We sell wire-working machinery to small fastener works. They want to turn coiled steel wire into finished hexagon bolt blanks, ready for thread rolling, in one machine: a multi-die cold bolt former, with its guards, controls and discharge.

1. Volume is 24 machines a year. It is a mid-priced machine; running cost matters as much as purchase price.
2. It makes hexagon-head blanks from M3 to M6, with shanks of 10 to 65 mm, from wire up to 8 mm. The longest job is M6 x 65 to ISO 4014.
3. Output is at least 230 blanks a minute, in two shifts, with slower running for awkward steels.
4. Total forging force is at least 300 kN.
5. It must take the tools customers own: dies 50 x 85 mm, punches 40 x 90 mm and cut-off dies 30 x 45 mm (diameter x length), with the dies at 60 mm pitch.
6. One setter changes the job with hand tools. As much as possible should be set up away from the running machine.
7. A jammed blank should cost a cheap part, not a shaft.
8. Loss of air or power must stop the stroke. Nobody may reach moving parts while they turn. Noise at the operator's place is to stay under 85 dB(A).
9. With its guards shut it fits a floor of 5.5 x 3.0 m and a height of 2.4 m. It weighs no more than 9 t dry, for our crane. The floor is concrete and may be drilled.
10. Supplies are 400 V three-phase, at most 15 kW for the machine itself, and works air at 6 bar.
11. Blanks leave the guards and drop into bins with a 500 mm rim.
12. We are a machine builder with our own machine shop and sheet-metal shop, and we buy castings. There is no money for permanent foundry patterns or press dies.

**Design reasoning**

**How many blows a bolt needs**

I start from the longest job. An M6 x 65 needs a blank of Ø5.9 x 79, which is 2160 mm³. The shank takes 1723, so 437 mm³ goes into the head. That is 16 mm of wire, or 2.7 diameters. Much beyond 2.3 diameters, wire tends to buckle in a single blow, so I cone first and head second. The hexagon then has to be trimmed, which makes three stations.

A one-die, two-blow header would be simpler. It needs two strokes a bolt, so 460 a minute for 230 bolts, with four times the acceleration, and it still leaves the hexagon to another machine. Three dies side by side give one bolt a stroke. I run them at up to 260 strokes a minute.

The ram's stroke is 110. With 2 left between punch and die at front dead centre, the gap opens to 112, 33 more than the blank. The ram is already coming forward while the blank crosses: on its arrival, at 250° of crank, the gap is 78.5 and its tip is 0.5 inside the coning punch's wider mouth.

**Force and energy**

I rate the press at 343 kN. One millimetre before dead centre, with a throw of 55 and a rod of 500, the crank's lever is 11 mm, so the blow takes 3800 N m. I allow 1700 more for bearing friction. Driving 5500 N m directly at 27 rad/s would need 150 kW, ten times the supply. A flywheel is the answer. Its Ø840 rim stores about 9.5 kJ, and an 11 kW motor on an inverter returns 2.5 kJ a stroke, equal to full force over 7 mm.

The clutch is bought: 6300 N m at 5.5 bar, with a spring-set brake of 1500 N m, so lost air means a stop. The margin shrinks with pressure, so a pressure switch watches the air.

The frame is one ductile iron casting, closed round the force from die block to crank bearings. Welded plate would need no pattern, but it brings long seams beside the fatigue load. At 24 a year the foundry casts frame and base in full moulds, from a foam pattern burnt each time. That allows cored rooms without draft, and all seats in line are bored in one pass.

The crank webs reach 130 from the axis, so the whole 42CrMo4 crankshaft slides in sideways through the Ø270 bores. Cartridges with bronze bushes then close them, and I need no split main bearings. At the big end, 77 mm of shell remains between the fillet reliefs and the oil groove: 343 kN / (130 x 77) is 34 N/mm². The wrist bush only rocks, but carries more: 343 kN / (80 x 94), or 46. Both have to be checked against the bronze's limit.

An outer die loads the ram 60 off centre. Say 100 kN there, or 6 kN m. A short ram on 300 mm guides would press on them with at least 20 kN. I arch the ram over the crankshaft instead and guide it before and behind, at 1040 centres, which brings the side load down to 5.8 kN.

**Everything in step with the crank**

The transfer must move 60 mm in 64° of crank, or 41 ms, at a peak of about 18 g. Servo axes could do it, but a lost axis would leave fingers between the punches. I gear shafts 1:1 to the crank and use cams, with a conjugate pair for the transfer.

The cassette of three finger pairs swings on 130 mm bars. Its path bows only 3.5 mm, away from the dies and along the blank's own axis, so I need no slide in the oil and scale. Two pins and the screw of its drive link release it, and a second cassette is preset in a jig on the platform's rack.

Two dies ejecting at their rating put up to 1400 N m through three of the shafts. At Ø70, a section through a Ø16 cross-pin hole sees 26 N/mm² before notch effect. At Ø50 it would see 81.

Grooved rolls feed the wire. Twenty of the ratchet's 120 teeth give 80.7 mm, and the rolls slip the last 1.7 against a stop, which sets the length. The knife needs 50 mm² x 500 N/mm², or 25 kN, for 8 mm wire. A sliding cam with a 30° ramp drives it.

**Getting the bolt out**

The ram trims the head until the punch edge is 0.2 off the die. From dead centre the last die pin breaks the rest: 34.6 x 0.2 x 400 N/mm² is 2.8 kN, against a knockout rating of 8 kN. The same pin pushes the bolt on through the hollow punch. Each bolt moves those before it through the ram, and they drop through a funnel in the frame to a chute and conveyor.

Each die knockout strokes 65. A screw raises a block between its cam lever and its rocker, which shortens the stroke to 10 without moving the forward end. Threaded sleeves behind the pins set the shank length to match.

If a pin seizes, a soft Ø6 pin in the rocker shears. At 17.5 kN on the rod it carries 17.5 x 88/68 = 22.6 kN over two sections, 400 N/mm². The punch knockout has a shearing bolt of its own.

**Tools, sheet and bought parts**

The dies are carbide inserts pressed into H13 cases with 0.08 interference. Leaning screws on notches draw dies, cut-off die and punches onto their seats. Wedges at 5° set punch depth by 1.4 each way. The rotating cams are 20MnCr5, case-hardened; the sliding cut-off cam is D2.

The enclosure's main walls are 2.5 mm sheet, laser-cut and folded, so they need no press dies. Opening any of its nine doors or the lid vents the clutch and takes torque off the motor. The flywheel coasts on after that, so it and the belt have a fixed, screwed guard behind the doors. Motors, clutch, pumps, valves, rolling bearings and controls are bought.

**Order of assembly**

Pads, base and frame come first, then the crankshaft and its cartridges. The ram goes in from above with rod and punches, and the keepers and rod cap are screwed down. Countershaft, dies, cutter, knockouts and feed follow. Die block, feed housing and shaft pedestals are aligned and clamped, then reamed together with the frame. Transfer, flywheel and clutch come next, then walls, roof, cabinet, conveyor and platform.

**Against the brief**

- **Volume and cost:** frame and base need no permanent patterns, and the folded sheet metal no press dies. Embossed tread and switch plates would still need small forming tools, so the treads are flat plate with grit in their paint against slipping, to be renewed as it wears. The switch plate is flat too, with a painted line between its buttons. Ram, flywheel, bearing cartridges and cutter box are cast too. I have them made from foam patterns as well, one for each casting, which is still to be agreed with the foundry. Price and running cost are not costed; both must be before release.
- **Range:** M6 x 65 is tooled. Knockouts cover shanks of 10 to 65, and the cut-off force is sized for 8 mm wire. Smaller bolts and thicker wire need their own tools, still to be tested.
- **Output:** 260 a minute by design, and the inverter slows it. Endurance is to be tested; I estimate a fatigue margin of only about 1.35 on the fingers' springs.
- **Force:** 343 kN rated. The fatigue strength of frame and crankshaft isn't shown and has to be calculated before release. Frame strain is to be measured on the first machine.
- **Tool seats:** the seats match in diameter and length, at 60 pitch. Customers' tools need the clamping notch, ground in where it is missing. My trimming punch is 91.8 long; one of 90 stays 0.6 off the die at full wedge. The last pin would then need 34.6 x 0.6 x 400 N/mm², or 8.3 kN, over its 8 kN rating, so each machine comes with a loose hardened ring, Ø39.9 x 1.8 and bored 13 for the bolts, to go behind such a punch; its use is to be tested.
- **Setting:** hand tools suffice and the cassette is preset, but the feed eccentric is behind a door in the end wall, so the setter walks round. The punch knockout's 12 mm holds only at mid wedge; it runs from 10.6 to 13.4.
- **Jams:** met at the knockouts, missed at ram and knife, which have no shearing part. In the transfer a Ø3 pin holds each finger's arm. It shears at 2 x 7.1 mm² x 400 N/mm² x 6 mm, or 34 N m, which is 0.3 kN on a blank 120 below. That should cost a pin and perhaps a finger, but no shaft; it is to be tested with a blocked blank. A shear pin in the drive would leave every finger between the punches. The clutch doesn't spare the ram: 1 mm before dead centre its 6300 N m could still press with about 400 kN after friction, and with more nearer to it. The knife must get a shear pin in its drive, and each punch a shear plate let into its holder, so that the punch keeps its place. Their breaking loads, how far a punch can sink past its clamping screw, and a switch that stops the press when one goes, have to be worked out.
- **Safety:** the spring brake stops the ram without air, and without power, when the clutch valve vents. Stopping time and noise are to be measured, and the guarding assessed. If a hand can reach the ram before it stops, doors and lid need guard locking. The platform's deck is 509 mm up, but its rail stands only about 930 above it; ISO 14122-3 asks for 1100, so the rail must be raised, and the mid rail moved to suit. At the conveyor the need is missed: its belt can be reached while it runs, until it has the cover and the gate described under bins.
- **Size:** 4.81 x 2.56 x 2.07 m, met without the bin gate, which may add up to 0.69 m to the length.
- **Mass:** specified at 7.5 t dry. My rough sum by module is nearer 8.1 t. Both are under 9 t; to be weighed.
- **Supplies:** specified at 12.5 kW, but the main motor's 11 kW at the shaft takes about 12.2 at 90% efficiency. Inverter losses, pumps, conveyor and controls add roughly 1.6, so I expect about 14 of the 15 kW allowed. The specification must be corrected, the inverter's power limit set to suit, and the input measured. Air is regulated to 5.5 bar from the works' 6, met.
- **Bins:** the conveyor's sides clear a 500 rim by 75. The gap between belt and gearbox shelf is 53 mm, and about 39 as a cleat passes, less than a long bolt, and the drive motor hangs 26 mm over one side of the belt, so jamming is to be tested at both places. A hand could be drawn in there too, so a screwed cover must enclose the belt from hopper to bin, passing round the motor and not under it. A mouth for long bolts would have to be 850 mm deep to keep an arm out (ISO 13857), and there is only that 75 over the bin, so a gate round the bin must stop the belt when it is opened. How the cover leaves the motor its cooling air, and the gate's size and switch, have to be worked out. Trimming scrap shares the belt and must be sieved out; the model has no sieve, so one must be added or the buyer asked for it.

The moving ram shakes the base with an estimated 14 kN, so six foundation bolts are not optional.

**Open points**

The model that follows still lacks the conveyor cover, the bin gate, the shearing parts, the higher platform rail and the loose ring for short trimming punches, and these hold up its release, as do the costing, the fatigue calculation for frame and crankshaft, and the choice of who supplies the scrap sieve. The foam patterns for ram, flywheel, bearing cartridges and cutter box are still to be agreed with the foundry.

design.py (build123d, millimetres) builds the pieces and their assembly, and ends with product, the parts list, where each made piece names the folder of its shop programs. Its other words: bodies: what moves as one, the first standing still; joins: how the copies of a body hold; joints: a tree, each at 0 in the pose drawn; stops: copies that meet at the end of a range; loops: pins that close a linkage; couples: gears, screws, belts and cables; followers: pushed along until they touch; springs: their two ends; order: each copy with the way it comes from, and how far; show: about six seconds of the product at work; bends: pressed aside as the other moves; carries: the load of its use; yearly: how many are made in a year; spec: the ratings, loads, sizes and flows of such a product; drives: what moves each axis; tools: tool points with their payload; harnesses: wires and cables with their ends, holds and runs, cut to length; fills: oil, gas, sand, potting or vacuum in a vessel, not drawn; tolerances: datums, sizes and fits that matter, by piece. Part 1 of 10:

FILE: design.py
"""Three-die, three-blow cold bolt former with sound enclosure, platform and discharge conveyor."""
import math

from build123d import *


def polar(radius, angle, about=(0, 0)):
    return about[0] + radius * math.cos(math.radians(angle)), about[1] + radius * math.sin(math.radians(angle))


def swung(point, angle, about=(0, 0)):
    """A point of a plane, turned anticlockwise."""
    u, v = point[0] - about[0], point[1] - about[1]
    return polar(math.hypot(u, v), math.degrees(math.atan2(v, u)) + angle, about)


def ring_of(diameter, count, start=0, about=(0, 0)):
    return [polar(diameter / 2, start + 360 * k / count, about) for k in range(count)]


def grid(us, vs):
    return [(u, v) for u in us for v in vs]


def shifted(points, by):
    return [(p[0] + by[0], p[1] + by[1], *p[2:]) for p in points]


def bearing_of(point, about):
    return math.degrees(math.atan2(point[1] - about[1], point[0] - about[0]))


def elbow_of(a, first, b, second):
    """Where a link of the first length from a meets one of the second from b, on the right of the way from a to b."""
    apart = math.dist(a, b)
    return polar(first, bearing_of(b, a) - math.degrees(math.acos((first ** 2 + apart ** 2 - second ** 2) / (2 * first * apart))), a)


# ---- Materials and finishes
S235, S355, SHEET, C45, CRMO = "mild steel S235", "structural steel S355", "steel DC01", "steel C45", "alloy steel 42CrMo4"
CASE_STEEL, H13, D2, HSS, CARBIDE = "case-hardening steel 20MnCr5", "tool steel H13", "tool steel D2", "high-speed steel M2", "tungsten carbide"
GREY_IRON, DUCTILE, BRONZE = "cast iron GJL-300", "ductile iron GJS-600", "bronze CuSn12"
GREEN, YELLOW, RED, BLACK, GREY = "#84a87e paint", "#fbdc1c paint", "#c42832 paint", "#221f28 paint", "#918da6 paint"
STEEL, BLUED, ZINC = "steel", "blackened steel", "zinc steel"

# ---- Fits and standard parts
RUN, PRESS, END_PLAY = 0.05, 0.03, 0.5  # off a running shaft, onto a pressed one, beside a hub
THRUST_PLAY, CLOSE_IN = 0.2, 0.05  # beside a hub that locates a timing shaft; by which a bronze bush's bore closes as it is pressed in
CLEAR = {4: 4.5, 6: 6.6, 8: 9, 10: 11, 12: 13.5, 16: 17.5, 20: 22}  # ISO 273 medium
HEXAGON = {6: (10, 4, 5.2), 8: (13, 5.3, 6.8), 10: (16, 6.4, 8.4), 12: (18, 7.5, 10.8), 16: (24, 10, 14.8)}  # ISO 4017, 4032: flats, head, nut
SOCKET = {4: (7, 3), 6: (10, 5), 8: (13, 6), 10: (16, 8), 12: (18, 10), 16: (24, 14), 20: (30, 17)}  # ISO 4762: head, key
BUTTON = {4: (7.6, 2.2, 2.5), 6: (10.5, 3.3, 4)}  # ISO 7380: head, height, key
KEYS = {25: (8, 7, 4, 3.3), 42: (12, 8, 5, 3.3), 50: (14, 9, 5.5, 3.8), 70: (20, 12, 7.5, 4.9), 90: (25, 14, 9, 5.4)}  # DIN 6885: width, height, depth in shaft, in hub
ROLLERS = {16: (11, 6, 8), 35: (18, 16, 20)}  # stud cam rollers: width, stud, stud length
YOKE_ROLLER_D, YOKE_ROLLER_W, AXLE_D, AXLE_L = 62, 25, 25, 50  # the heavy roller of the die knockouts and the cut-off
ROLLER_GAP, BACKLASH = 1, 0.06  # between a roller and its lever; off a spur tooth, in modules
PORTS = {"M8x1": (8, 1, 5.5), "G1/8": (9.73, 0.907, 8), "G1/4": (13.16, 1.337, 12), "G1/2": (20.96, 1.814, 14), "G1": (33.25, 2.309, 18)}  # ISO 228 and fine: diameter, pitch, stud length
COUPLINGS = {6: ("G1/8", 14, 9, 23), 10: ("G1/4", 19, 11, 25)}  # ISO 8434-1 by tube: stud, flats, tube's end and nut's end over the seat
ELBOW_H, ELBOW_SEAT = 10, 12
FITTED_D, FITTED_SHANK, FITTED_L = 17, 38, 65  # DIN 609 M16: its shank locates what it clamps
SPANNER_ROOM, LONG_GRIP = 26, 58  # counterbore for an M12 x 80 bolt and its socket spanner; what the bolt passes through
EDGE_BREAK = 0.4  # on the cut edges of the large panels that a hand meets
TOOLING = 9  # holes by which a wide piece is screwed to the mill's plate
# Coil springs: wire, outside, active coils, free length
COILS = {"Punch pin spring": (1.8, 15, 11, 53), "Knockout rod spring": (2.5, 25, 22, 185), "Finger spring": (1.8, 11, 14, 53)}

# ---- The press. Its sizes count from the face of the middle die; the product's from the front right corner of the enclosure, at the floor.
DATUM = Pos(-800, 570, 1020)
AT_REST = 180  # crank angle as drawn: the ram stops fully back
FORGING_FORCE, STROKES_A_MINUTE = 343000, 260
DIE_PITCH, DIE_D, DIE_L, PUNCH_D, PUNCH_L, QUILL_D, QUILL_L = 60, 50, 85, 40, 90, 30, 45
DIES = [DIE_PITCH, 0, -DIE_PITCH]
PICK_UP, WIRE_Y = 2 * DIE_PITCH, 150
STATIONS = [PICK_UP, *DIES]

# The press takes wire to 8 x 80. It is tooled for its longest bolt, M6 x 65 with the head of ISO 4014
# Of the blank's 2160 mm3 the shank takes 1723, and a round head of 12 x 4 the rest; dies 1 and 2 each reduce the end to be threaded by a tenth.
WIRE_D, BLANK_L, THREAD_L, HEAD_FLATS, HEAD_H = 5.9, 79, 18, *HEXAGON[6][:2]
SHANK_BORES, END_BORES = (5.95, 6, 6.05), (5.6, 5.3, 5.35)
PUNCH_GAP, TRIM_GAP, CONE, CHEESE = 2, 0.2, (7.6, 9), (11.4, 11.8)  # to the dies at dead centre; the cone's mouth and depth; the round head's top and side
TRIM_EDGE, PUNCH_NOSE = PUNCH_L + PUNCH_GAP - TRIM_GAP, 24
PIN_BORE, PIN_HEAD, PIN_ROOM = 6, (20, 12), 52
PIN_TIPS, TOOL_PINS = {"Short": PUNCH_L - CONE[1], "Long": PUNCH_L + PUNCH_GAP - HEAD_H}, {"Coning": "Short", "Heading": "Long"}
TRIM_LAND, BOLT_WAY = 5, (12.5, 14, 18)  # the finished bolt passes through the trimming punch, its holder and the wedge
NOTCH_DEPTH, NOTCH_HALF, NOTCH_LEAN = 2.5, 8, 8  # each tool has a whistle notch, on which a leaning screw draws it onto its seat
DIE_NOTCH, PUNCH_NOTCH, QUILL_NOTCH = 44, 30, 26

# Base
PAD_H, BASE_TOP, BASE_WALL = 40, 230, 16
LEFT_X, STEP_X, BACK_Y, BASE_FRONT, SKIRT_T = -3410, -1225, 1320, -80, 4
BASE_RIBS_X = [LEFT_X + 8, -2950, -2420, -1800, -1240, -620, -12]
BASE_RIBS_Y, BASE_FOOT_RIB = (185, 570, 955), 40
BASE_PADS = [(-2930, -20), (-2930, 1260), (-1800, 60), (-1800, 1260), (-620, 70), (-620, 1260)]
# The ram shakes the base with 14 kN: it is shimmed level on its pads and drawn down by the works' six M20 foundation bolts
ANCHORS, ANCHOR_D, ANCHOR_BOSS = [(-2950, 70), (-1800, -30), (-120, 185), *grid(BASE_RIBS_X[1::2], (1170,))], 26, 70
OIL_DECK, SUMP_X, SUMP_Z, RETURN_Z = BASE_TOP - 10, -1950, 165, 183
OIL_GAPS, GUTTER_W, GUTTER_Y, GUTTER_Z, GUTTER_END = (SUMP_X, -1520), 80, 1062, 180, -200
RETURN_PORT, RETURN_BORE = "G1", 27

# Frame
FRAME_X, FRAME_HALF, FRAME_Z, FRAME_WALL, CHANNEL = (-1700, 340), 340, (-790, 65), 36, 135
FOOT_HALF, FOOT_H, FOOT_BOLTS = 420, 50, grid((-1620, -1000, -440, 180), (-385, 385))
WELL_X, REBATE, BREAST_X = -180, 225, 125
KO_END, KO_WALLS, KO_TOP = 730, (-178, -108, 168), -140
HAND_HOLE, HAND_HOLE_SCREWS = (-800, -470, -715, -430), grid((-818, -452), (-660, -485))
FRAME_PANELS, PANEL_Z, FOOT_FILLET = {-1: [(-1640, -1030), (50, 290)], 1: [(-1640, -1030), (-940, -240), (-150, 290)]}, (-690, -460), 8

# Crank, rod and ram
CRANK_X, THROW, ROD_L, JOURNAL, CRANK_PIN, WRIST, WRIST_BUSH_D, ROD_W = -985, 55, 500, 120, 130, 80, 95, 100
CRANK_END, CARTRIDGE_D, CARTRIDGE_Y, MAIN_BUSH_D = 90, 270, (140, FRAME_HALF, 365), 145
CRANK_WEB, CRANK_FILLET = (ROD_W / 2 + 0.2, CARTRIDGE_Y[0] - 8.2), 8
CARTRIDGE_BOLTS, CARTRIDGE_JACKS, CAP_BOLTS = ring_of(305, 6), ring_of(305, 2, 90), grid((-26, 26), (-98, 98))
WRIST_AT, RAM_HALF, RAM_TOP, RAM_CROWN = -295, 120, 110, 275
RAM_X = CRANK_X - THROW + ROD_L - WRIST_AT
WINGS, WING_L, WING_Y, WING_HALF, WING_SCREWS = (-240, -1280), 300, (110, 165), 25, grid((-125, 125), (0,))
WING_SEAT, SHELL_SCREW_X = WING_Y[0] + 22, -CRANK_PIN / 2 - 29
WAYS, WAY_L, WAY_SEAT, WAY_BOLTS = [RAM_X + THROW + x for x in WINGS], 420, -45, grid((-165, -55, 55, 165), (195,))
WAY_SEATS, SEAT_R = [(FRAME_X[0] - 20, WAYS[1] + 230), (WAYS[0] - 230, 0)], 10
GIB_ROOM, GIB_SCREWS = 1, [(at + x, -10) for at in WAYS for x in (-105, 105)]  # the rear liners are gibs: screws set the side play, the keepers' bolts lock it
HOLDER_W, HOLDER_L, HOLDER_HALF, HOLDER_FOOT, HOLDER_BOLTS = 58, 70, 78, 25, grid((0,), (-60, 60))
WEDGE_T, WEDGE_SLOPE, WEDGE_TRAVEL = 23, math.tan(math.radians(5)), 16  # 1.4 of punch depth each way
WEDGE_BAR_SCREWS, WEDGE_SCREW_X, WEDGE_BAR_SEAT, WEDGE_BAR_NOSE, WEDGE_Z = grid((-28,), (-90, 90)), 14, 14, 24, (-95, 106)
WEDGE_BAR_T, CAP_DOWELS, RAM_EYES, WIPER_T, WIPER_SCREWS = 42, grid((0,), (-98, 98)), grid((-620,), (-87, 87)), 4, grid((143,), (-12, 12))
PUNCH_SEAT = 20  # a holder's floor
SETTER_D, SETTER_THROW, SETTER_HEAD = 20, 1, (24, 6)  # eccentrics on a holder's bolts: the upper sets its height by 1 each way, the lower its side by 0.5
DISCHARGE_D, DISCHARGE_WALL, DISCHARGE_BEND = 25, 2, 55
DISCHARGE = [(-0.5, DIES[2], 0), (-110, DIES[2], 0), (-110, DIES[2], -200)]  # from the ram's face
FUNNEL_X, FUNNEL_TOP, FUNNEL_FLOOR, FUNNEL_HALF, FUNNEL_WALL = -385, -210, (-245, -362), 30, 16  # cast on the frame, under the tube's whole stroke
SEAL_D, SEAL_W = 150, 12  # DIN 3760

# Punch knockout, from the ram's face
PKO_STROKE, PKO_TIMING, PKO_PIVOT, PKO_ROLLER, PKO_SHEAR = 12, (3, 53, 58, 130), (-135, -150), (-311, -65), (-70, -14)
PKO_LASH = 1.5  # behind the tools' pins, so that the blow passes into the holders wherever the wedges are set
PKO_LIFT = PKO_STROKE + PKO_LASH
PKO_ROOM, PKO_YOKE, PKO_CAM_Y, LEVER_T, PKO_PIVOT_D = (-185, -55), (-115, -95), (-8, 10), 24, 20
PKO_PINS, PKO_Y = DIES[:2], DIE_PITCH / 2  # the lever lies midway between the pins of the two closed punches
SAFETY_BOLT, SAFETY_HEAD, SAFETY_SHANK, SAFETY_SEAT = 6, 6, (8, 21), -1  # its plain shank shears at 9 kN on the pins, about three times their working load

# Flywheel, clutch and motor
FLYWHEEL_D, FLYWHEEL_Y, PULLEY_D, BELT_PITCH = 840, (-540, -390), 157, 19
BELT_Y, BELT_RIBS = sum(FLYWHEEL_Y) / 2, [BELT_PITCH * (k - 1.5) for k in range(4)]
CLUTCH_D, BRAKE_D, CLUTCH_END, CLUTCH_LINING, BRAKE_LINING = 440, 320, -700, (-572, -558), (-655, -641)
CLUTCH_PINS, BRAKE_PINS, BRAKE_POSTS = ring_of(CLUTCH_D + 50, 4, 45), grid((BRAKE_D / 2 + 25,), (-60, 60)), grid((475,), (-260, 20))
BRAKE_SLOT = 1  # each way: the brake's plate hangs on one round hole and one slot, so that it floats freely on both pins
MOTOR_X, MOTOR_SHOULDER, MOTOR_H, MOTOR_PLATE_T = -2150, -410, 160, 30  # IEC 160M feet
MOTOR_Z, MOTOR_FEET = FRAME_Z[0] + MOTOR_PLATE_T + MOTOR_H, grid((-127, 127), (108, 318))
MOTOR_PLATE_BOLTS, JACK_AT, JACK_H, JACK_SCREWS = grid((-250, 210), (45, 396)), (245, 213), 32, grid((0,), (-35, 35))
MOTOR_PLATE_HALF, JACK_TIP = 315, 175
BELT_SLACKEN, BELT_TAKE_UP = 45, 80  # the motor's travel: 1.8% of the belt's length to fit it, 3.2% to keep it taut

# The flywheel coasts for minutes after a stop, so it and the belt have a fixed guard behind the doors
# It is symmetric about the line from motor to crank. Its faces count by their normals; a tab is (axis, radius, face, distance along it)
TO_MOTOR, CASE_R, CASE_NOSE_R, CASE_BEND = (MOTOR_X - CRANK_X, -MOTOR_Z), 438, 134, 24
CASE_T, CASE_BACK_T, CASE_COVER_T, CASE_TAB, CASE_SHORT = 2.5, 3, 3, (24, 22, 14), 1035  # a tab's width, depth and screw; where the back ends before the motor
CASE_Y, CASE_NOSE, CASE_MOTOR_Y = (-596, -CARTRIDGE_Y[2] - CASE_BACK_T), (-math.hypot(*TO_MOTOR) - 50, 0), MOTOR_SHOULDER + 9
CASE_LIP, CASE_LIP_SCREWS = 24, grid((-800, -260), (-16,))  # the cover's halves are flanged, and screwed together
CASE_LEAN, CASE_FLANK = math.degrees(math.atan(TO_MOTOR[1] / TO_MOTOR[0])), math.degrees(math.acos((CASE_R - CASE_NOSE_R) / CASE_NOSE[0]))
CASE_STEP, CASE_NOSE_STEP = CASE_FLANK / 5, (180 - CASE_FLANK) / 3  # from a corner to the middle of a face
CASE_TABS = [((0, 0), CASE_R, CASE_STEP, -100), ((0, 0), CASE_R, CASE_FLANK, -80), ((0, 0), CASE_R, CASE_FLANK, 650), (CASE_NOSE, CASE_NOSE_R, 180 - CASE_NOSE_STEP, 0)]
CASE_SCREWS = [swung((axis[0] + radius - CASE_TAB[2], along), face, axis) for axis, radius, face, along in CASE_TABS]
CASE_FOOT = (CASE_R + 32, -490)
CASE_BOLT = swung(CASE_FOOT, CASE_LEAN - CASE_FLANK)

# Countershaft, side shaft, upright shaft and cross shaft, all 1:1 with the crank
SHAFT_D, BUSH_D, BUSH_L, BUSH_FLANGE, HUB_D, COLLAR_W, KEY_L = 50, 60, 40, 4, 76, 22, 32
DRIVE_D, DRIVE_BUSH_D, DRIVE_BUSH_L, DRIVE_HUB, DRIVE_KEY_L = 70, 85, 60, 104, 56
TIMING_MODULE, TIMING_TEETH, TIMING_Y = 6, 80, (400, 460)
SHAFT_Z, SIDE_Y, UPRIGHT_X, CROSS_X = -330, 600, 220, 632
COUNTER_ANGLE = math.degrees(math.asin(SHAFT_Z / (TIMING_MODULE * TIMING_TEETH)))
COUNTER_X = polar(TIMING_MODULE * TIMING_TEETH, COUNTER_ANGLE, (CRANK_X, 0))[0]
MITRE_MODULE, MITRE_TEETH, MITRE_BACK, MITRE_FRONT, MITRE_KEY, MITRE_PIN = 6, 20, 96 - THRUST_PLAY, 44, 70, 82  # from the cones' apex
MITRE_HUB, MITRE_BACKLASH, GEAR_PIN, GEAR_PIN_L, HUB_PIN = 100, 0.25, 16, 100, 366  # a cross pin takes each gear's thrust, and shares the torque with its key
BEVEL_MODULE, BEVEL_BACK, BEVEL_FRONT, BEVEL_KEY, BEVEL_PIN, BEVEL_HUB = 8, 128 - THRUST_PLAY, 58, 93, 109, 112  # the mitre gears of those shafts
PEDESTALS, UPRIGHT_PEDESTAL, PEDESTAL_BOLTS, EAR_T, PEDESTAL_R = (-352, 58, 445), -168, (-68, 68), 30, 58
HOOD_R, HOOD_T, HOOD_TABS = 264, 3, (90, 135, 225)
HOOD_BOLTS = [polar(205, a, (CRANK_X, 0)) for a in HOOD_TABS]
OUTSIDE = FRAME_HALF + BUSH_FLANGE + THRUST_PLAY  # where a hub begins beside the frame

# Die block, cut-off and wire stop
BLOCK_Y, BLOCK_Z, BLOCK_BOLTS, INSERT_D, INSERT_L = (-140, 220), (-60, 65), [(30, -115), (95, -115), (95, 195)], 22, 72
CUT_X, KNIFE_T, KNIFE_HEEL, KNIFE_SCREW_X, KNIFE_STROKE = 64, 16, BLOCK_Y[1] + 2, 36, WIRE_Y - PICK_UP
GUIDE_X, GUIDE_Y, GUIDE_WEB, GUIDE_TOP, GUIDE_SLOT = (0.5, CUT_X - KNIFE_T - 1), (PICK_UP - 25, PICK_UP + 14), 12, 24, WIRE_D + 0.2
GUIDE_SCREWS, PLUNGERS, PLUNGER_Z = grid((12, 36), (50,)), grid((9,), (PICK_UP + 1.5,)), 4.5
BLOCK_DOWELS, BLOCK_EYE = [(62, -115), (95, 90)], (75, 30)
CUTTER_X, CUTTER_D, CUTTER_THROW, CUTTER_ROD_L = 40, WRIST, 120, 750
SLIDE_Y, SLIDE_HALF, SLIDE_T, GROOVE_BEND = 475, 70, 36, 40
CUT_CAM_X, CUT_CAM_ROOM, CUT_CAM_SCREWS = (-318, 78), 0.5, grid((-298, 58), (0,))  # the cut thrusts the cam against its seat's right end; the room is at the left
SLIDE_EYE = CRANK_X - CUTTER_THROW + CUTTER_ROD_L - CUTTER_X
KNIFE_SCREWS, BOX_BOLTS, BOX_CAP_SCREWS = grid((172, 202), (0,)), grid((-128, 128), (-79, -40)), grid((0,), (385, 560))
STOP_X, STOP_SCREWS = (-150, -110), grid((-130,), (255, 305))

# Die knockout, drawn fully forward
# A cam swings a hanging lever, whose track pushes a block on the rocker. Track and rocker are parallel as drawn, so a screw
# that raises the block shortens the stroke, from 65 to 10, and leaves the forward end where it is.
KO_STROKE, KO_LASH, KO_FORCE, KO_PIN, KO_ROD, KO_TAIL = 65, 0.1, 8000, 5.2, 16, 385
KO_TIMING, TRIM_TIMING = (114, 180, 182, 248), (357, 63, 182, 248)  # from dead centre the last pin drives the bolt through the trimming punch
KO_PIN_HEAD, KO_NUT, KO_NOSE = (8, 97, 101), (87, 95, 112), (10, 112, 115)  # a nut holds the headed pin on the rod's nose; a socket reaches it through the die's seat
KO_COLLAR, ROD_SPRING_X, SLEEVE_D, SLEEVE_L, SLEEVE_HEAD = (175, 185), 97, 30, 130, 13
SLEEVE_BAY = (305, 92, -36)  # its floor, half width and bottom: the dies' sleeves screw in 55, for shanks of 65 to 10
SLEEVE_FACES = [FRAME_X[1], *[SLEEVE_BAY[0]] * len(DIES)]
CROSS_BUSHES = (KO_WALLS[0] + DRIVE_BUSH_L / 2, KO_WALLS[2] + DRIVE_BUSH_L / 2, FRAME_HALF - DRIVE_BUSH_L / 2)
KO_PIVOT, KO_LEVER_PIVOT, KO_T, KO_LEVER_T, KO_CAM_T, KO_CAM_HUB = (405, -550), (526, -195), 40, 50, 22, 40
PIVOT_D, PIVOT_HEAD_D, PIVOT_FACE, PIVOT_END, PIVOT_THREAD = 40, 48, PICK_UP + DIE_PITCH / 2 + 0.1, 228, (24, 36)  # the pivots screw into the far wall, and out again by their flats
KO_ROLLER, KO_FRONT, KO_BACK, KO_TRACK, KO_TRACK_END, KO_LUG = (505, -357), 368, 430, 494, -315, (-150, -130)
STROKE_BLOCK_Z, STROKE_NOSE_R, STROKE_SCREW_X, SETTING_SCREW_L = -310, 40, 443, 184
# The tappet stands in a flap, which folds back when its pin shears, at 17.5 kN on the rod: about half of what buckles the knockout pin
FLAP_X, FLAP_HALF, FLAP_T, FLAP_PIVOT_Z, SHEAR_PIN_Z, SHEAR_PIN_D, TAPPET_CROWN, TAPPET_L = 414, 14, 20, -88, -20, 6, 60, 66
KO_SPRING_X, KO_SPRING_Z, KO_SPRING_L, KO_SPRING_ROOM = 320, -470, 63, 41

# Transfer, drawn at the pick-up end
SWING_TIMING, FINGER_TIMING, FINGER_LIFT = (186, 250, 74, 138), (278, 304, 138, 162), 1.85
CASSETTE_X, CASSETTE_Z, CASSETTE_HALF, CASSETTE_T, CASSETTE_PIVOTS, CASSETTE_EYE = 26, 120, 30, 34, (-125, 125), 160
BAR_L, BAR_T, SWING_MIDDLE = 130, 12, DIE_PITCH / 2
BAR_ANGLE = math.degrees(math.asin(SWING_MIDDLE / BAR_L))
BAR_ROOT = polar(BAR_L, BAR_ANGLE, (CASSETTE_X, 0))[0]
FINGER_TEETH, FINGER_ARM_T, FINGER_T, FINGER_SCREWS, FINGER_ROLLER, FINGER_ROWS = 27, 14, 12, grid((0,), (-28, -46)), (32, 28), (46, 68, 46)
FINGER_HALF, FINGER_FRONT = FINGER_TEETH / 2, -CASSETTE_HALF - 0.2 - FINGER_ARM_T
FINGER_NOTCH, FINGER_SEAT = 3.5, (7.5, 22)  # the notches close to 5.7, so the spring bears on the work with 20 N a finger
FINGER_SPRING_L = 2 * (FINGER_HALF + FINGER_SEAT[0])
CHEEKS, CHEEK_FOOT, SPINDLE_BUSH_D = [SWING_MIDDLE + y for y in CASSETTE_PIVOTS] + [290], 20, 16
CHEEK_BOLTS, CHEEK_DOWELS = grid((216, 276), (0,)), [(188, -8), (246, 8)]
CHEEK_SLOT = 1  # each way: a cheek's dowel holes are blind and can't be reamed with the frame, so the second is a slot that points at the first
CAMSHAFT_Z, ROCKER_PIVOT, ROCKER_TIP, ROCKER_HALF, ROCKER_SPRING_X = 270, (325, 195), 92, 13, 150
ROCKERS = [SWING_MIDDLE + y - FINGER_HALF + FINGER_ROLLER[0] for y in DIES]
CHEEK_SIDE = BUSH_L / 2 + BUSH_FLANGE + THRUST_PLAY  # the camshaft's collar bears on the last cheek, and its first hub on the middle one
FINGER_HUB_END = CHEEKS[1] - CHEEK_SIDE - ROCKERS[0]
SHOE_SCREWS, TIMING_SCREWS = grid((-9, 9), (0,)), ring_of(92, 2, 30)
SWING_PIVOT, SWING_ROLLERS, SWING_Z, SWING_BOLTS = (BAR_ROOT, 480), ((3, 75), (74, 9)), (117, 137), grid((210, 322), (45,))
SWING_TIP = (CASSETTE_X - BAR_ROOT, SWING_MIDDLE)  # the lever is as long as the support bars, and parallel to them
SWING_LINK_L = SWING_PIVOT[1] + SWING_MIDDLE - DIE_PITCH - CASSETTE_EYE
LINK_PIN_SEAT = 1  # the recess that centres the shoulder of each of the link's screws

# Wire feed, from the nip of the rolls
FEED_X, FEED_MODULE, FEED_TEETH, FEED_Y, FEED_HALF, FEED_TOP = 590, 4, 40, (175, 300), 80, 140
ROLL_R, FEED_BOLTS, BRIDGE_SCREWS, BLOCK_HALF = FEED_MODULE * FEED_TEETH / 2, grid((-100, 100), (205, 270)), grid((-63, 63), (195, 280)), 45
FEED_MIDDLE, BRAKE_PADS = sum(FEED_Y) / 2, grid((-56, 56), (-ROLL_R,))
# The pawl takes 20 teeth. The wire runs on the floors of the rolls' grooves, which slip the last 2 against the stop
RATCHET_TEETH, RATCHET_DEPTH, RATCHET_Y, PAWL_ARM_Y, ROLL_SHAFT_END = 120, 3, (350, 370, 394), (394.5, 414.5), 394.4
PAWL_PIVOT, PAWL_BLOCK_Z, PAWL_BLOCK_SCREWS, PAWL_SPRING_X, PAWL_RAM_X, PAWL_RAM_SCREWS = (55, 88), (122, 140), grid((6, 44), (131,)), 24, 90, [(-9, -9), (9, 9)]
FEED_THROW, FEED_THROWS, FEED_PHASE, FEED_ROD_L, FEED_ARM = 43.5, (8, 45), 24, 240, 85
ECCENTRIC_D, ECCENTRIC_Y, ECCENTRIC_SCREWS, ECCENTRIC_SEAT, STRAP_R = 180, 416, grid((0,), (-55, 55)), 18, 106
FEED_SHEAVE = polar(FEED_THROW, 180 + FEED_PHASE, (CROSS_X - FEED_X, SHAFT_Z + ROLL_R))  # from the lower roll's axis
FEED_EYE = elbow_of((0, 0), FEED_ARM, FEED_SHEAVE, FEED_ROD_L)
FEED_DOWELS, PAWL_LIFT, PAWL_SPRING_SEAT, BLOCK_STOPS, BLOCK_LIP = grid((-100, 100), (FEED_MIDDLE,)), 7, 141, [(FEED_MIDDLE, 50)], 10

# Wire straightener
ARM_X, ARM_Y, ARM_Z = (FEED_X + FEED_HALF, 1305), (95, 205), (-55, -30)
ARM_FOOT_BOLTS, ARM_BOLTS = grid((195, 232), (-75,)), grid((690, 722), (115, 172))
STRAIGHTENER_D, STRAIGHTENER_OFFSET, SENSOR_X = 50, 24.5, 48
FRONT_ROLLS, BACK_ROLLS = grid((865, 989, 1113, 1237), (WIRE_Y - STRAIGHTENER_OFFSET,)), grid((927, 1051, 1175), (WIRE_Y + STRAIGHTENER_OFFSET,))
ARM_COVER_SCREWS, ENTRY_SCREWS = grid((850, 1270), (-42,)), grid((WIRE_Y - 14, WIRE_Y + 14), (-42,))
LEAD_CLIPS = grid((1010, 840), (WIRE_Y + 34,))  # under the bar

# Keys along the shafts
CRANK_KEYS, CLUTCH_KEYS, CRANK_KEY_L = [TIMING_Y[1] - 39], [CLUTCH_END + 44, CLUTCH_END + 118], 70
END_PLATE_SCREWS = (64, 3, 30)  # pitch circle, count and first angle: clear of the keys
COUNTER_KEYS = [PKO_Y - 11, sum(TIMING_Y) / 2, SIDE_Y - BEVEL_KEY]
SIDE_KEYS = [round(COUNTER_X) + BEVEL_KEY, UPRIGHT_X - BEVEL_KEY, CROSS_X - BEVEL_KEY]
UPRIGHT_KEYS = [SHAFT_Z + BEVEL_KEY, SWING_Z[0] - 20, SWING_Z[1] + 20, CAMSHAFT_Z - MITRE_KEY]
CROSS_KEYS, KO_CAM_KEYS = [OUTSIDE + 40, SIDE_Y - BEVEL_KEY], [y + (KO_CAM_HUB - KO_CAM_T / 2) / 2 for y in STATIONS]
CAMSHAFT_KEYS, FINGER_CAM_KEYS = [SIDE_Y - MITRE_KEY], [y - 5 for y in ROCKERS]
FEED_KEYS = [WIRE_Y - 5, RATCHET_Y[0] - 23, RATCHET_Y[0] + 22]  # roll, gear and ratchet
SPRING_BAR_SCREWS = [(27, y + DIE_PITCH / 2) for y in ROCKERS[1:]]
SHOULDERS = {20: (16, 2, 22, 30, 14), 25: (20, 2.5, 27, 36, 16)}  # ISO 7379: thread, pitch, its length, head, height

# Bearing oil: grooves, drillings and the two distributors
OILWAY, OIL_GROOVE, WAY_GROOVE = 6, (6, 1.5), (12, 1, 80)  # grooves: width, depth, half length
MAIN_OIL_Y, COUNTER_OIL, CUTTER_OIL_Y, WAY_OIL_Y, LINER_OIL_Y, CRANK_OIL_X = 245, (round(COUNTER_X), FRAME_HALF - DRIVE_BUSH_L / 2), 285, 150, 176, -30
GALLERY, DISTRIBUTOR_X, DISTRIBUTOR_Z, DISTRIBUTOR_T = (-197, -200), (-366, -158), (-230, -185), 30
DISTRIBUTOR_SCREWS, OIL_INLET_X, OUTLET_X = grid((-340, -176), (-219,)), -346, [-352 + 18 * k for k in range(11)]
OUTLETS, OUTLET_Y, OUTLET_Z = {-1: OUTLET_X[2:9], 1: OUTLET_X}, FRAME_HALF + DISTRIBUTOR_T / 2, DISTRIBUTOR_Z[1] + 3
CUTTER_OIL_X = OUTLET_X[6] + math.sqrt(math.dist((OUTLET_X[2], OUTLET_Y), COUNTER_OIL) ** 2 - (OUTLET_Y - CUTTER_OIL_Y) ** 2)  # as far from its outlet as the countershaft's port
CROWN_Z, PIPE_D, SUPPLY_D, PIPE_WALL, PIPE_Z, DRIP_D = 230, 6, 10, 1, 125, 1.5
FORMING_D, FORMING_WALL, JET_D, JET_LEAN, JET_GROOVE = 16, 2, 5, 15, (14, 14, 30)  # the grooves in the die block: width, depth, foot
PIPE_BEND, CLIP_REACH = {PIPE_D: 15, SUPPLY_D: 30, FORMING_D: 40}, {PIPE_D: 12, SUPPLY_D: 14, FORMING_D: 17}
PEDESTAL_CLIP, CHEEK_CLIP = (-130, 8), (10, 235)

# Sensors of the press
SENSOR_D, SENSOR_GAP, FLAG_R, FLAG_D, FLAG_Y = 18, 2, 215, GEAR_PIN, 382
SENSOR_BRACKET_X = CRANK_X - FLAG_R - FLAG_D / 2 - SENSOR_GAP - 20
SENSOR_BRACKET_SCREWS = grid((-28,), (-11, 11))
SAFETY_SENSOR = (RAM_X + PKO_PIVOT[0] + PKO_SHEAR[0], PKO_PIVOT[1] + PKO_SHEAR[1])
SENSOR_TUBE_L, SENSOR_TUBE_THREAD = 330, 30
# One load sensor feels the wire meet its stop, the other a seized knockout; a short feed or an overload stops the ram
STOP_SENSOR, KO_SENSOR, LOAD_SENSOR_H = (-130, 190, FRAME_Z[1] + 30), (KO_LEVER_PIVOT[0] + 45, sum(KO_WALLS[:2]) / 2, KO_TOP), 45

# ---- Sound enclosure. A wall's x runs to the right as seen from outside, its y inward, its z from the floor.
WALL_T, FLANGE, WALL_TOP, ROOF_T, DRIVE_FRONT, SEAM_X = 2.5, 40, 1482, 3, -450, -2340
SILL, SILL_T, SKIRT_Z = 50, 5, (100, 365)
SILL_TOP, ROOF_Z = BASE_TOP + SILL, WALL_TOP + ROOF_T
LEDGE_Z, LEDGE_Y, CHEEK_X, LID_KNEE, LID_BACK = 1240, 240, -310, 565, 850
WINDOW_WALL, FLYWHEEL_WALL, DIE_WALL = SEAM_X - LEFT_X, STEP_X - SEAM_X, -STEP_X
END_WALL, TAIL_WALL = BACK_Y - 2 * FLANGE, BACK_Y - DRIVE_FRONT - 2 * FLANGE
SCREW_IN, SCREW_END = 22, 120  # screws in a wall's flanges: from its face, from its ends
CROSS_SILLS, CROSS_SILL_END, CROSS_SILL_BOLTS, TAIL_SILL_BOLTS = (SEAM_X, STEP_X - SILL / 2), 140, (-45, 105), (-45, 600, 1200)
BACK_SILL_BOLTS = grid((-3150, -2100, -1000, -250), (BACK_Y - SILL / 2,))
SILL_BOLTS = grid(CROSS_SILLS, CROSS_SILL_BOLTS) + grid((LEFT_X + SILL / 2,), TAIL_SILL_BOLTS) + BACK_SILL_BOLTS
FRONT_SKIRT_SCREWS, END_SKIRT_SCREWS = grid((-1120, -700, -100), (170,)), grid((100, 660, 1200), (170,))
WIRE_SLOT, CABLE_WAY = (656, 784, 890, 1130), (-100, 220, 1350, 1450)
HATCH, HATCH_H, HATCH_FOOT = (STEP_X + 5, CHEEK_X - 2, LID_BACK + 45, 1150), 17, 20
HATCH_SCREWS = grid((HATCH[0] + 60, HATCH[1] - 60), (HATCH[2] - 11, HATCH[3] + 11))
STEP_GAUGE, STEP_SWITCH = (-278, 1339), (-110, 1026)
FEED_STOP = (835, 1090)  # the emergency stop at the wire's entry, behind the straightener
SKIRT_PIPE, SKIRT_GLANDS, PLATFORM_SCREWS = (90, 290), grid((140, 180, 220), (290,)), grid((-350, -110), (483,))
MAT, ROOF_MATS = (680, 960, 20), (240, 930)

# Cable trays: x runs along one, y away from its wall. Signals, power and air each have a lane between tie slots
CABLE_TRAY_L, CABLE_TRAY_W, CABLE_TRAY_T, CABLE_TRAY_Z, RISER_Z = 780, 115, 1.5, 1387, 870
TIE_STATIONS, TIE_SLOT, LANE_SLOTS, LANES = (-360, 0, 360), (8, 4), (36, 67, 89, 105), {"signal": 52, "power": 78, "air": 97}
WAY_LANES = {"signal": -25, "power": -70}

# Doors: left edge on the wall, width, bottom, top
DOOR_T, DOOR_DEPTH, DOOR_GAP, PIVOT_IN, LATCH_IN, DOOR_SWING = 2, 25, 3, 15, 55, 110
WINDOW_DOOR, FLYWHEEL_DOOR, REAR_DOOR = (105, 830, 322, 1362), (70, 830, 322, 1362), (200, 830, 322, 1362)
TONGUE_AT = -DOOR_DEPTH - 6.1
SEAL_FOOT, SEAL_T, SEAL_LIP, LIP_SQUEEZE, SEAL_BULB, SEAL_SQUEEZE = 6, 1.5, 8.5, 0.4, 9, 1.5
KEEPER_HALF, SENSOR_FACE, DOOR_SENSOR, POST_SENSORS, LID_SENSOR = 445, DOOR_T + 3, (-28, 420), grid((-29, 29), (600,)), (330, 1296)
SENSOR_COLLAR = DOOR_DEPTH + 3 - SENSOR_FACE
TOOL_DOORS, TOOL_DOOR_SWING = ((105, 519, 540, 1098), (626, 519, 540, 1098)), 95  # they open between the drive housing and the handrail
FEED_DOOR, RATCHET_DOOR = (70, 490, 420, 1376), (860, 340, 420, 1376)
DOOR_WINDOW, LID_WINDOW, PANE_T, GASKET = (626, 834, 65), (580, 276, 45), 5, 10  # cut-outs: width, height, corner; the rubber laps them by GASKET
LID_FOOT = (LEDGE_Y - 4, LEDGE_Z + 12)
EYE_D, EYE_SEAT, EYE_THREAD, EYE_PLAY = 12, 3.1, (5.1, 14), 5  # a strut's pin, from the middle of the eye; the play keeps side loads off the strut
LID_SLOPE = math.degrees(math.atan2(ROOF_Z - LID_FOOT[1], LID_KNEE - LID_FOOT[0]))
LID_X, LID_HALF, LID_SWING, LID_HINGES, LID_KNOB = (STEP_X + CHEEK_X) / 2, 454, 70, (-300, 300), (374, 600)
LID_FACE, WINDOW_UP, HANDLE_SCREWS = Pos(0, *LID_FOOT) * Rot(LID_SLOPE, 0, 0), 205, grid((-60, 60), (28,))
STRUT_FOOT, STRUT_HEAD, STRUT_X, LID_RIB = (600, 1266), (750, 1456), 435, (443, 449)
LID_AXIS, LID_STOP = (LID_BACK, ROOF_Z + 6), (825, 1420)

# Discharge chute
CHUTE_X, CHUTE_HALF, CHUTE_Z, CHUTE_SLOPE, CHUTE_FOOT = -890, 87, 265, 35, 70
CHUTE_SCREWS = grid((CHUTE_X - 105, CHUTE_X + 105), (CHUTE_FOOT + 30,))

# Air panel and oil tank
AIR_PANEL_X, AIR_PANEL_Y, AIR_PANEL_TOP, AIR_LINE = (-3270, -2620), -190, 700, (-250, 806)
AIR_PANEL_SCREWS, AIR_BRACKET_SCREWS = grid((-3220, -2670), (-45,)), grid((-3240, -2660), (680,))
AIR_UNIT_X, AIR_UNIT_SCREWS, AIR_VALVE_X, AIR_VALVE_SCREWS = -3088, grid((-52, 52), (62,)), -2880, grid((-35, 35), (-58,))
PRESSURE_SWITCHES = ((-3150, 577), (-3050, 507), (-2953, 417))
RECEIVER_AT, RECEIVER_SCREWS, RECEIVER_FOOT = (-80, -300), grid((-140, 140), (-100,)), (90, 8)  # on the frame's tail, clear of the belt guard
TANK_X, TANK_Y, TANK_H, TANK_T = (-2300, -1255), (-520, -100), 212, 3
LEVEL_BOLTS, OIL_PUMP_AT, OIL_PUMP_SCREWS = grid((-2122,), (105, 181)), (-2130, -250), ring_of(170, 4, 45)
PUMP_PORT_X, PUMP_PORT_Z, GROMMET_D = 78, 45, 40
BAFFLE_X, FILLER_AT, FILLER_SCREWS, CLEAN_OUT = -2030, (-1900, -330), ring_of(71, 3), (-965, 310)  # the clean-out has the frame's hand hole, shifted so
RECEIVER_INLET, RECEIVER_TAPS, RECEIVER_TOP, VALVE_TAP, RELIEF_AT = (-40, 0), grid((-105, -170), (0,)), 92, (35, 30), (120, 0)
AIR_PANEL_TIES, AIR_BRACKET_TIES, AIR_PANEL_WAY = grid((-3200, -2680), (455,)), grid((-3200, -3000), (905,)), (-3020, 577)
FEED_VALVES_AT, FEED_VALVE_SCREWS = (690, 1375), grid((-42, 42), (0,))

# Cabinet
CABINET_X, CABINET_Y, CABINET_Z, CABINET_T = (-3890, -3435), (-615, 735), (100, 1325), 2
PLINTH_H, CABINET_PADS = CABINET_Z[0] - PAD_H - 3, (-3780, -3600)
CABINET_MIDDLE, CABINET_DOOR, CABINET_HINGES = sum(CABINET_Y) / 2, (CABINET_Y[1] - CABINET_Y[0]) / 2 - 1, (250, 1175)
CABINET_POST, CABINET_RAIL, EDGING_T = 70, 600, 2
EYE_BOLTS, SOCKETS, GLANDS = grid((-3680,), (-580, 700)), grid((-3657, -3559), (273,)), grid((-3687, -3584), (192,))
TOP_BOX_X, TOP_BOX_Y, TOP_BOX_Z = (-3890, -3440), (-200, 320), 1505
TOP_BOX_SCREWS = grid((TOP_BOX_X[0] + 14, TOP_BOX_X[1] - 14), ((CABINET_Z[1] + TOP_BOX_Z) / 2,))
INVERTER_AT, INVERTER_SCREWS = (-380, 1000), grid((-75, 75), (-155, 155))
MAIN_SWITCH_AT, FANS, FAN = (-3560, 700), grid((-3700,), (300, 1150)), 150  # on the far side

# Switchgear, as seen on the mounting plate's face
PANEL_X, RAIL_L, RAIL_X, RAIL_ROWS, RAIL_SCREWS = CABINET_X[1] - CABINET_T - 25, 780, -280, {"terminals": 1040, "control": 820, "power": 540}, grid((-370, 370), (0,))
DUCT, DUCT_ROWS, DUCT_SLOT, DUCT_PITCH = 60, (940, 700, 380), 14, 20
RISING_DUCT, EARTH_BAR, EARTH_BAR_SCREWS = (RAIL_X + (RAIL_L + DUCT) / 2, 660), (-60, 280), grid((-60, 60), (0,))
SIGNAL_TIES, MOTOR_TIES, SUPPLY_TIES = grid(range(10, -600, -80), (1170,)), grid((245,), (1100, 720, 520)), grid((400, 0, -300, -600), (205,))
CONTROL_TIE, SUPPLY_MOUNTS, FAN_MOUNTS = (380, 700), (340, 520), (520, 1040)  # the mounts by their heights on the far wall
# Width, height, depth, and each row of terminals: top (1) or bottom, height over the plate, pitch, ways
SWITCHGEAR = {"Fuse holder": (54, 80, 65, [(1, 30, 18, 3), (-1, 30, 18, 3)]),
              "Motor starter": (45, 154, 135, [(1, 30, 11, 4), (-1, 30, 11, 4), (1, 55, 8, 2)]),
              "Power supply": (40, 124, 117, [(1, 40, 8, 2), (-1, 40, 8, 3)]),
              "Controller": (190, 100, 75, [(1, 40, 5, 32), (-1, 40, 5, 16)]),
              "Safety relay": (68, 100, 115, [(1, 40, 5, 8), (-1, 40, 5, 8)]),
              "Terminal strip": (310, 56, 47, [(1, 25, 5, 60), (-1, 25, 5, 60)])}

# Console, from the front left corner of its foot; its plates from the top left corner of the slope
RING_T, RING_SCREWS = 10, ring_of(160, 4, 45)
CONSOLE_AT, CONSOLE_W, CONSOLE_D, CONSOLE_H, CONSOLE_TOP, CONSOLE_LIP, CONSOLE_T = (-1357, DRIVE_FRONT, ROOF_Z + RING_T), 365, 449, 478, 201, 60, 2
CONSOLE_SLOPE = math.degrees(math.atan2(CONSOLE_H - CONSOLE_LIP, CONSOLE_D - CONSOLE_TOP))
CONSOLE_FACE, CONSOLE_FOOT = Pos(0, CONSOLE_D - CONSOLE_TOP, CONSOLE_H) * Rot(CONSOLE_SLOPE, 0, 0), (CONSOLE_W / 2, CONSOLE_D / 2)
PLATE_X, METER_PLATE, BUTTON_PLATE = (18, CONSOLE_W - 18), (-222, -14), (-472, -230)
BUTTON_ROWS = [("Green button", *["Selector"] * 4), ("Yellow button", "Green button", "Green button"), ("Green button", "Red button", "Red button"),
               ("Emergency stop", "Selector", "Selector", "Green button", "Green button")]
BUTTONS = [(name, (CONSOLE_W / 2 + 60 * (k - 2), -270 - 54 * j)) for j, row in enumerate(BUTTON_ROWS) for k, name in enumerate(row)]
METERS = {"Fault display": ((113, -86), 144, 112), "Piece counter": ((278, -88), 72, 36), "Speed meter": ((284, -150), 60, 54), "Hour meter": ((186, -188), 48, 24)}
METER_KNOBS, SIDE_METER, SIDE_KNOB, BEACON_AT, CONDUITS = grid((64, 104), (-188,)), (335, 190), (335, 122), (CONSOLE_W / 2, 363), grid((110, 190), (60,))
CONDUIT_X = -2250

# Platform, rails and rack
PLATFORM, STEP_W, DECK_Z, STEP_Z, ANGLE, TREAD_T, DECK_BACK, REAR_LEG_X = 1225, 640, 505, 255, 40, 4, -15, -190
DECK_TOP, STEP_TOP = DECK_Z + TREAD_T, STEP_Z + TREAD_T
RAIL_D, MID_RAIL_D, RAIL_T, RAIL_BEND, RAIL_Z, MID_RAIL_Z, RAIL_IN = 38, 32, 2, 65, 1418, 960, 20
CORNER_POST, MID_POST, LEFT_POST, RIGHT_POSTS, KNEE_Z = -1172, -672, -428, (-620, -325, -30), 1135
RACK_AT, RACK_W, RACK_D, RACK_H, RACK_ANGLE, TRAY_H, TRAYS = (-1170, -1178), 518, 310, 954, 30, 38, (0, 303, 613)
JIG_AT, JIG_HALF, JIG_T, JIG_D, JIG_CRADLE = (-941, -1130), 135, 20, 200, (50, 92)

# Conveyor
TRAY_X, TRAY_Y, TRAY_TOP, TROUGH_Y, TROUGH_T = (-1135, 625), (-390, -60), 100, (-340, -100), 4
TROUGH_IN, TROUGH_MIDDLE = (TROUGH_Y[0] + TROUGH_T, TROUGH_Y[1] - TROUGH_T), sum(TROUGH_Y) / 2
TROUGH_FLOOR, TROUGH_RIM = [(-1120, 45), (-15, 45), (515, 575), (610, 575), (700, 650)], [(700, 700), (390, 700), (-140, 170), (-1120, 170)]
TAIL_DRUM, HEAD_DRUM, DRUM_D, APRON_T, BEND_R, BENDS = (-1055, 108), (605, 648), 76, 4, 200, ((-155, 308), (551, 448))
LUG, LUG_POCKET, LUGS_A_TURN = (8, 32, 4), (12, 46, 5), 4  # the belt's drive lugs and the head drum's pockets: along, across, deep
KNEE_BOLT = (-50, 133)  # closes the hole by which chips are flushed from between the belt's runs
DRUM_BOSS_D, DRUM_BOSS_SCREWS, TAKE_UP = 72, grid((-26, 26), (0,)), (-20, 20)
LEG_X, LEG_H, TIE_Z, TIE_L, HOPPER_X = 580, 572, 155, 395, (-1120, -590)
LEG_TIES, CROSS_TIE_L, HOSE_TIE = (287, 477), 230, (12, 32)
TIE_HOLES = {TIE_L: grid((ANGLE / 2,), (20, 50, 80)), LEG_H: grid((14, 36), LEG_TIES), CROSS_TIE_L: grid(HOSE_TIE, (CROSS_TIE_L / 2,))}  # for cable ties, in the angles of these lengths
WORM_AT, WORM_Y, WORM_CENTRES, WORM_FOOT, WORM_FLANGE, WORM_RATIO, WORM_BOLTS = (781, 736), -330, 63, 72, 95, 60, grid((-50, 50), (-42.5, 42.5))
SHELF_Z, SHELF_X, CHAIN_Y, SPROCKET_TEETH, CHAIN_PITCH = WORM_AT[1] - WORM_FOOT, (700, 880), -72, 15, 12.7
SPROCKET_R = CHAIN_PITCH / 2 / math.sin(math.pi / SPROCKET_TEETH)
CHAIN_TAKE_UP = (-4, 8)  # 46 links are taut at 196.85 between centres; the gearbox slides in slots
GUARD_Y, GUARD_BOLTS = (TROUGH_Y[1], -39.5), [(560, 818), (850, 818), (610, 730)]
GUARD = [(755, 672), (880, 672, 25), (880, 848, 25), (516, 848, 25), (516, 780, 25), (550, 600, 25), (630, 600, 25)]
SWITCH_BOX_AT, SWITCH_BOX = (404, 583), (210, 164, 58)
SWITCH_SCREWS, SWITCH_BUTTONS = grid((-92, 92), (0,)), {"Green button": grid((-48, 48), (28,)), "Red button": grid((-48, 48), (-32,))}
COOLANT_AT, COOLANT_OUTLET = (385, TROUGH_MIDDLE), (71, 0)

# ---- Features
X, Y, Z = Vector(1, 0, 0), Vector(0, 1, 0), Vector(0, 0, 1)
AXES = {"x": X, "y": Y, "z": Z}
CUT = Mode.SUBTRACT
LOW = (Align.CENTER, Align.CENTER, Align.MIN)


def aim(point, axis, toward=None):
    """The place that lays a piece's z along axis, and its x toward the given way."""
    return Plane(point, x_dir=toward if toward is not None else Y if abs(Vector(axis).X) > 0.9 else X, z_dir=axis).location


def spot(place, *point):
    return (place * Pos(*point)).position


def heading(place, way=Z):
    return spot(place, *way) - place.position


def across(axis, at):
    """The sketch plane across an axis; its coordinates are (y, z), (x, z) or (x, y)."""
    return {"x": Plane.YZ.offset(at), "y": Plane.XZ.offset(-at), "z": Plane.XY.offset(at)}[axis]


def rounded_path(points, closed=True):
    """Lines through (point, radius), with an arc at each corner that has a radius."""
    corners = []
    for k, (p, radius) in enumerate(points):
        if not radius:
            corners.append((p, None, p))
            continue
        a, b = (points[k - 1][0] - p).normalized(), (points[(k + 1) % len(points)][0] - p).normalized()
        half = math.acos(a.dot(b)) / 2
        corners.append((p + a * (radius / math.tan(half)), p + (a + b).normalized() * (radius / math.sin(half) - radius), p + b * (radius / math.tan(half))))
    edges = []
    for k, (start, middle, end) in enumerate(corners):
        if middle is not None:
            edges.append(Edge.make_three_point_arc(start, middle, end))
        onward = corners[(k + 1) % len(corners)][0]
        if (closed or k < len(corners) - 1) and (onward - end).length > 1e-6:
            edges.append(Edge.make_line(end, onward))
    return Wire(edges)


def outline(*points):
    """A sketch through corners (u, v) or (u, v, radius)."""
    return Face(rounded_path([(Vector(p[0], p[1]), p[2] if len(p) > 2 else 0) for p in points]))

def oblong(u0, u1, v0, v1, radius=0):
    return outline((u0, v0, radius), (u1, v0, radius), (u1, v1, radius), (u0, v1, radius))


def disc(diameter, at=(0, 0)):
    return Face(Wire.make_circle(diameter / 2, Plane((at[0], at[1], 0))))


def hexagon(flats):
    return outline(*ring_of(flats / math.cos(math.pi / 6), 6))


def wrapped(*circles):
    """A sketch drawn taut round circles (u, v, radius), anticlockwise; a negative radius is a hollow."""
    normals = []
    for a, b in zip(circles, circles[1:] + circles[:1]):
        normals.append(math.degrees(math.atan2(b[1] - a[1], b[0] - a[0]) - math.acos((a[2] - b[2]) / math.dist(a[:2], b[:2]))))
    edges = []
    for k, (a, b) in enumerate(zip(circles, circles[1:] + circles[:1])):
        wrap = (normals[k] - normals[k - 1]) % 360 - 360 * (a[2] < 0)
        edges.append(Edge.make_three_point_arc(*(polar(a[2], normals[k - 1] + wrap * f, a) for f in (0, 0.5, 1))))
        edges.append(Edge.make_line(polar(a[2], normals[k], a), polar(b[2], normals[k], b)))
    return Face(Wire(edges))


def slot(width, a, b):
    return wrapped((*a, width / 2), (*b, width / 2))


def arc_slot(width, radius, start, end, about=(0, 0)):
    outer, inner = ([polar(radius + side * width / 2, a, about) for a in (start, (start + end) / 2, end)] for side in (1, -1))
    tips = polar(width / 2, start - 90, polar(radius, start, about)), polar(width / 2, end + 90, polar(radius, end, about))
    return Face(Wire([Edge.make_three_point_arc(*arc) for arc in (outer, (outer[2], tips[1], inner[2]), inner[::-1], (inner[0], tips[0], outer[0]))]))


def band(points, thickness, radius=None):
    """The section of a folded sheet: one face runs through the points, the metal lies to its left; inside radius one thickness."""
    radius, path = radius or thickness, [Vector(*p) for p in points]
    ways = [(b - a).normalized() for a, b in zip(path, path[1:])]
    near, far = [], []
    for k, p in enumerate(path):
        a, b = ways[max(k - 1, 0)], ways[min(k, len(ways) - 1)]
        q, left = p + Z.cross(a + b) * (thickness / (1 + a.dot(b))), a.cross(b).Z > 0
        bent = 0 < k < len(ways)
        near.append((p.X, p.Y, bent * (radius + thickness * left)))
        far.append((q.X, q.Y, bent * (radius + thickness * (not left))))
    return outline(*near, *far[::-1])


def pad(sketches, start, end, axis="z", mode=Mode.ADD):
    """Extrudes sketches from start to end along an axis."""
    sketches = sketches if isinstance(sketches, list) else [sketches]
    extrude([across(axis, start) * s for s in sketches], end - start, dir=AXES[axis], mode=mode)


def pocket(sketches, start, end, axis="z"):
    pad(sketches, start, end, axis, CUT)


def boss(diameter, start, end, at=((0, 0),), axis="z"):
    pad([disc(diameter, p) for p in at], start, end, axis)


def holes(diameter, start, end, at=((0, 0),), axis="z"):
    pocket([disc(diameter, p) for p in at], start, end, axis)


def spun(*points, mode=Mode.ADD):
    """Revolves a half section (radius, z) or (radius, z, corner radius) about z."""
    revolve(Plane.XZ * outline(*points), Axis.Z, mode=mode)


def turned(start, *steps, bore=0, lead=0.5):
    """A stepped round along z from start, each step (diameter, to z), with a lead-in at both ends."""
    points, z = [], start
    for diameter, end in steps:
        points += [(diameter / 2, z), (diameter / 2, end)]
        z = end
    (first, _), (last, _) = points[0], points[-1]
    if lead:
        points = [(first - lead, start), (first, start + lead), *points[1:-1], (last, z - lead), (last - lead, z)]
    spun((bore / 2, start), *points, (bore / 2, z))


def drilled(diameter, depth, places):
    """Blind holes into the faces that the places stand on."""
    extrude([place * disc(diameter) for place in places], -depth, mode=CUT)


def seats(place, points, level, way):
    """Places on the face at level that looks along way, for a hole pattern sketched across that axis."""
    k = [abs(v) for v in way].index(1)
    return [place * aim((*p[:k], level, *p[k:]), way) for p in points]


def ports(size, points, level, way, reach, bore=OILWAY):
    """Tapped ports in the face at level that looks along way, each with its drilling."""
    diameter, pitch, stud = PORTS[size]
    drilled(diameter, round(stud + 4 * pitch), seats(Pos(), points, level, way))
    drilled(bore, reach, seats(Pos(), points, level, way))


def oil_groove(diameter, at):
    """A ring groove in a bore or a seat along z."""
    width, depth = OIL_GROOVE
    spun(*[(diameter / 2 + u * depth, at + v * width / 2) for u, v in ((-1, -1), (1, -1), (1, 1), (-1, 1))], mode=CUT)


def notch_corners(diameter, at, seat):
    """The section (y, z) of a tool's whistle notch; its floor rises toward the seat, which lies toward +z (1) or -z."""
    floor = (diameter / 2 - NOTCH_DEPTH, at)
    corners = [(6, -NOTCH_HALF - 3, 0), (0, -NOTCH_HALF, 1), (0, NOTCH_HALF, 1), (6, NOTCH_HALF + 3, 0)]
    return [(*swung(p, -seat * NOTCH_LEAN, floor), p[2]) for p in shifted(corners, floor)]
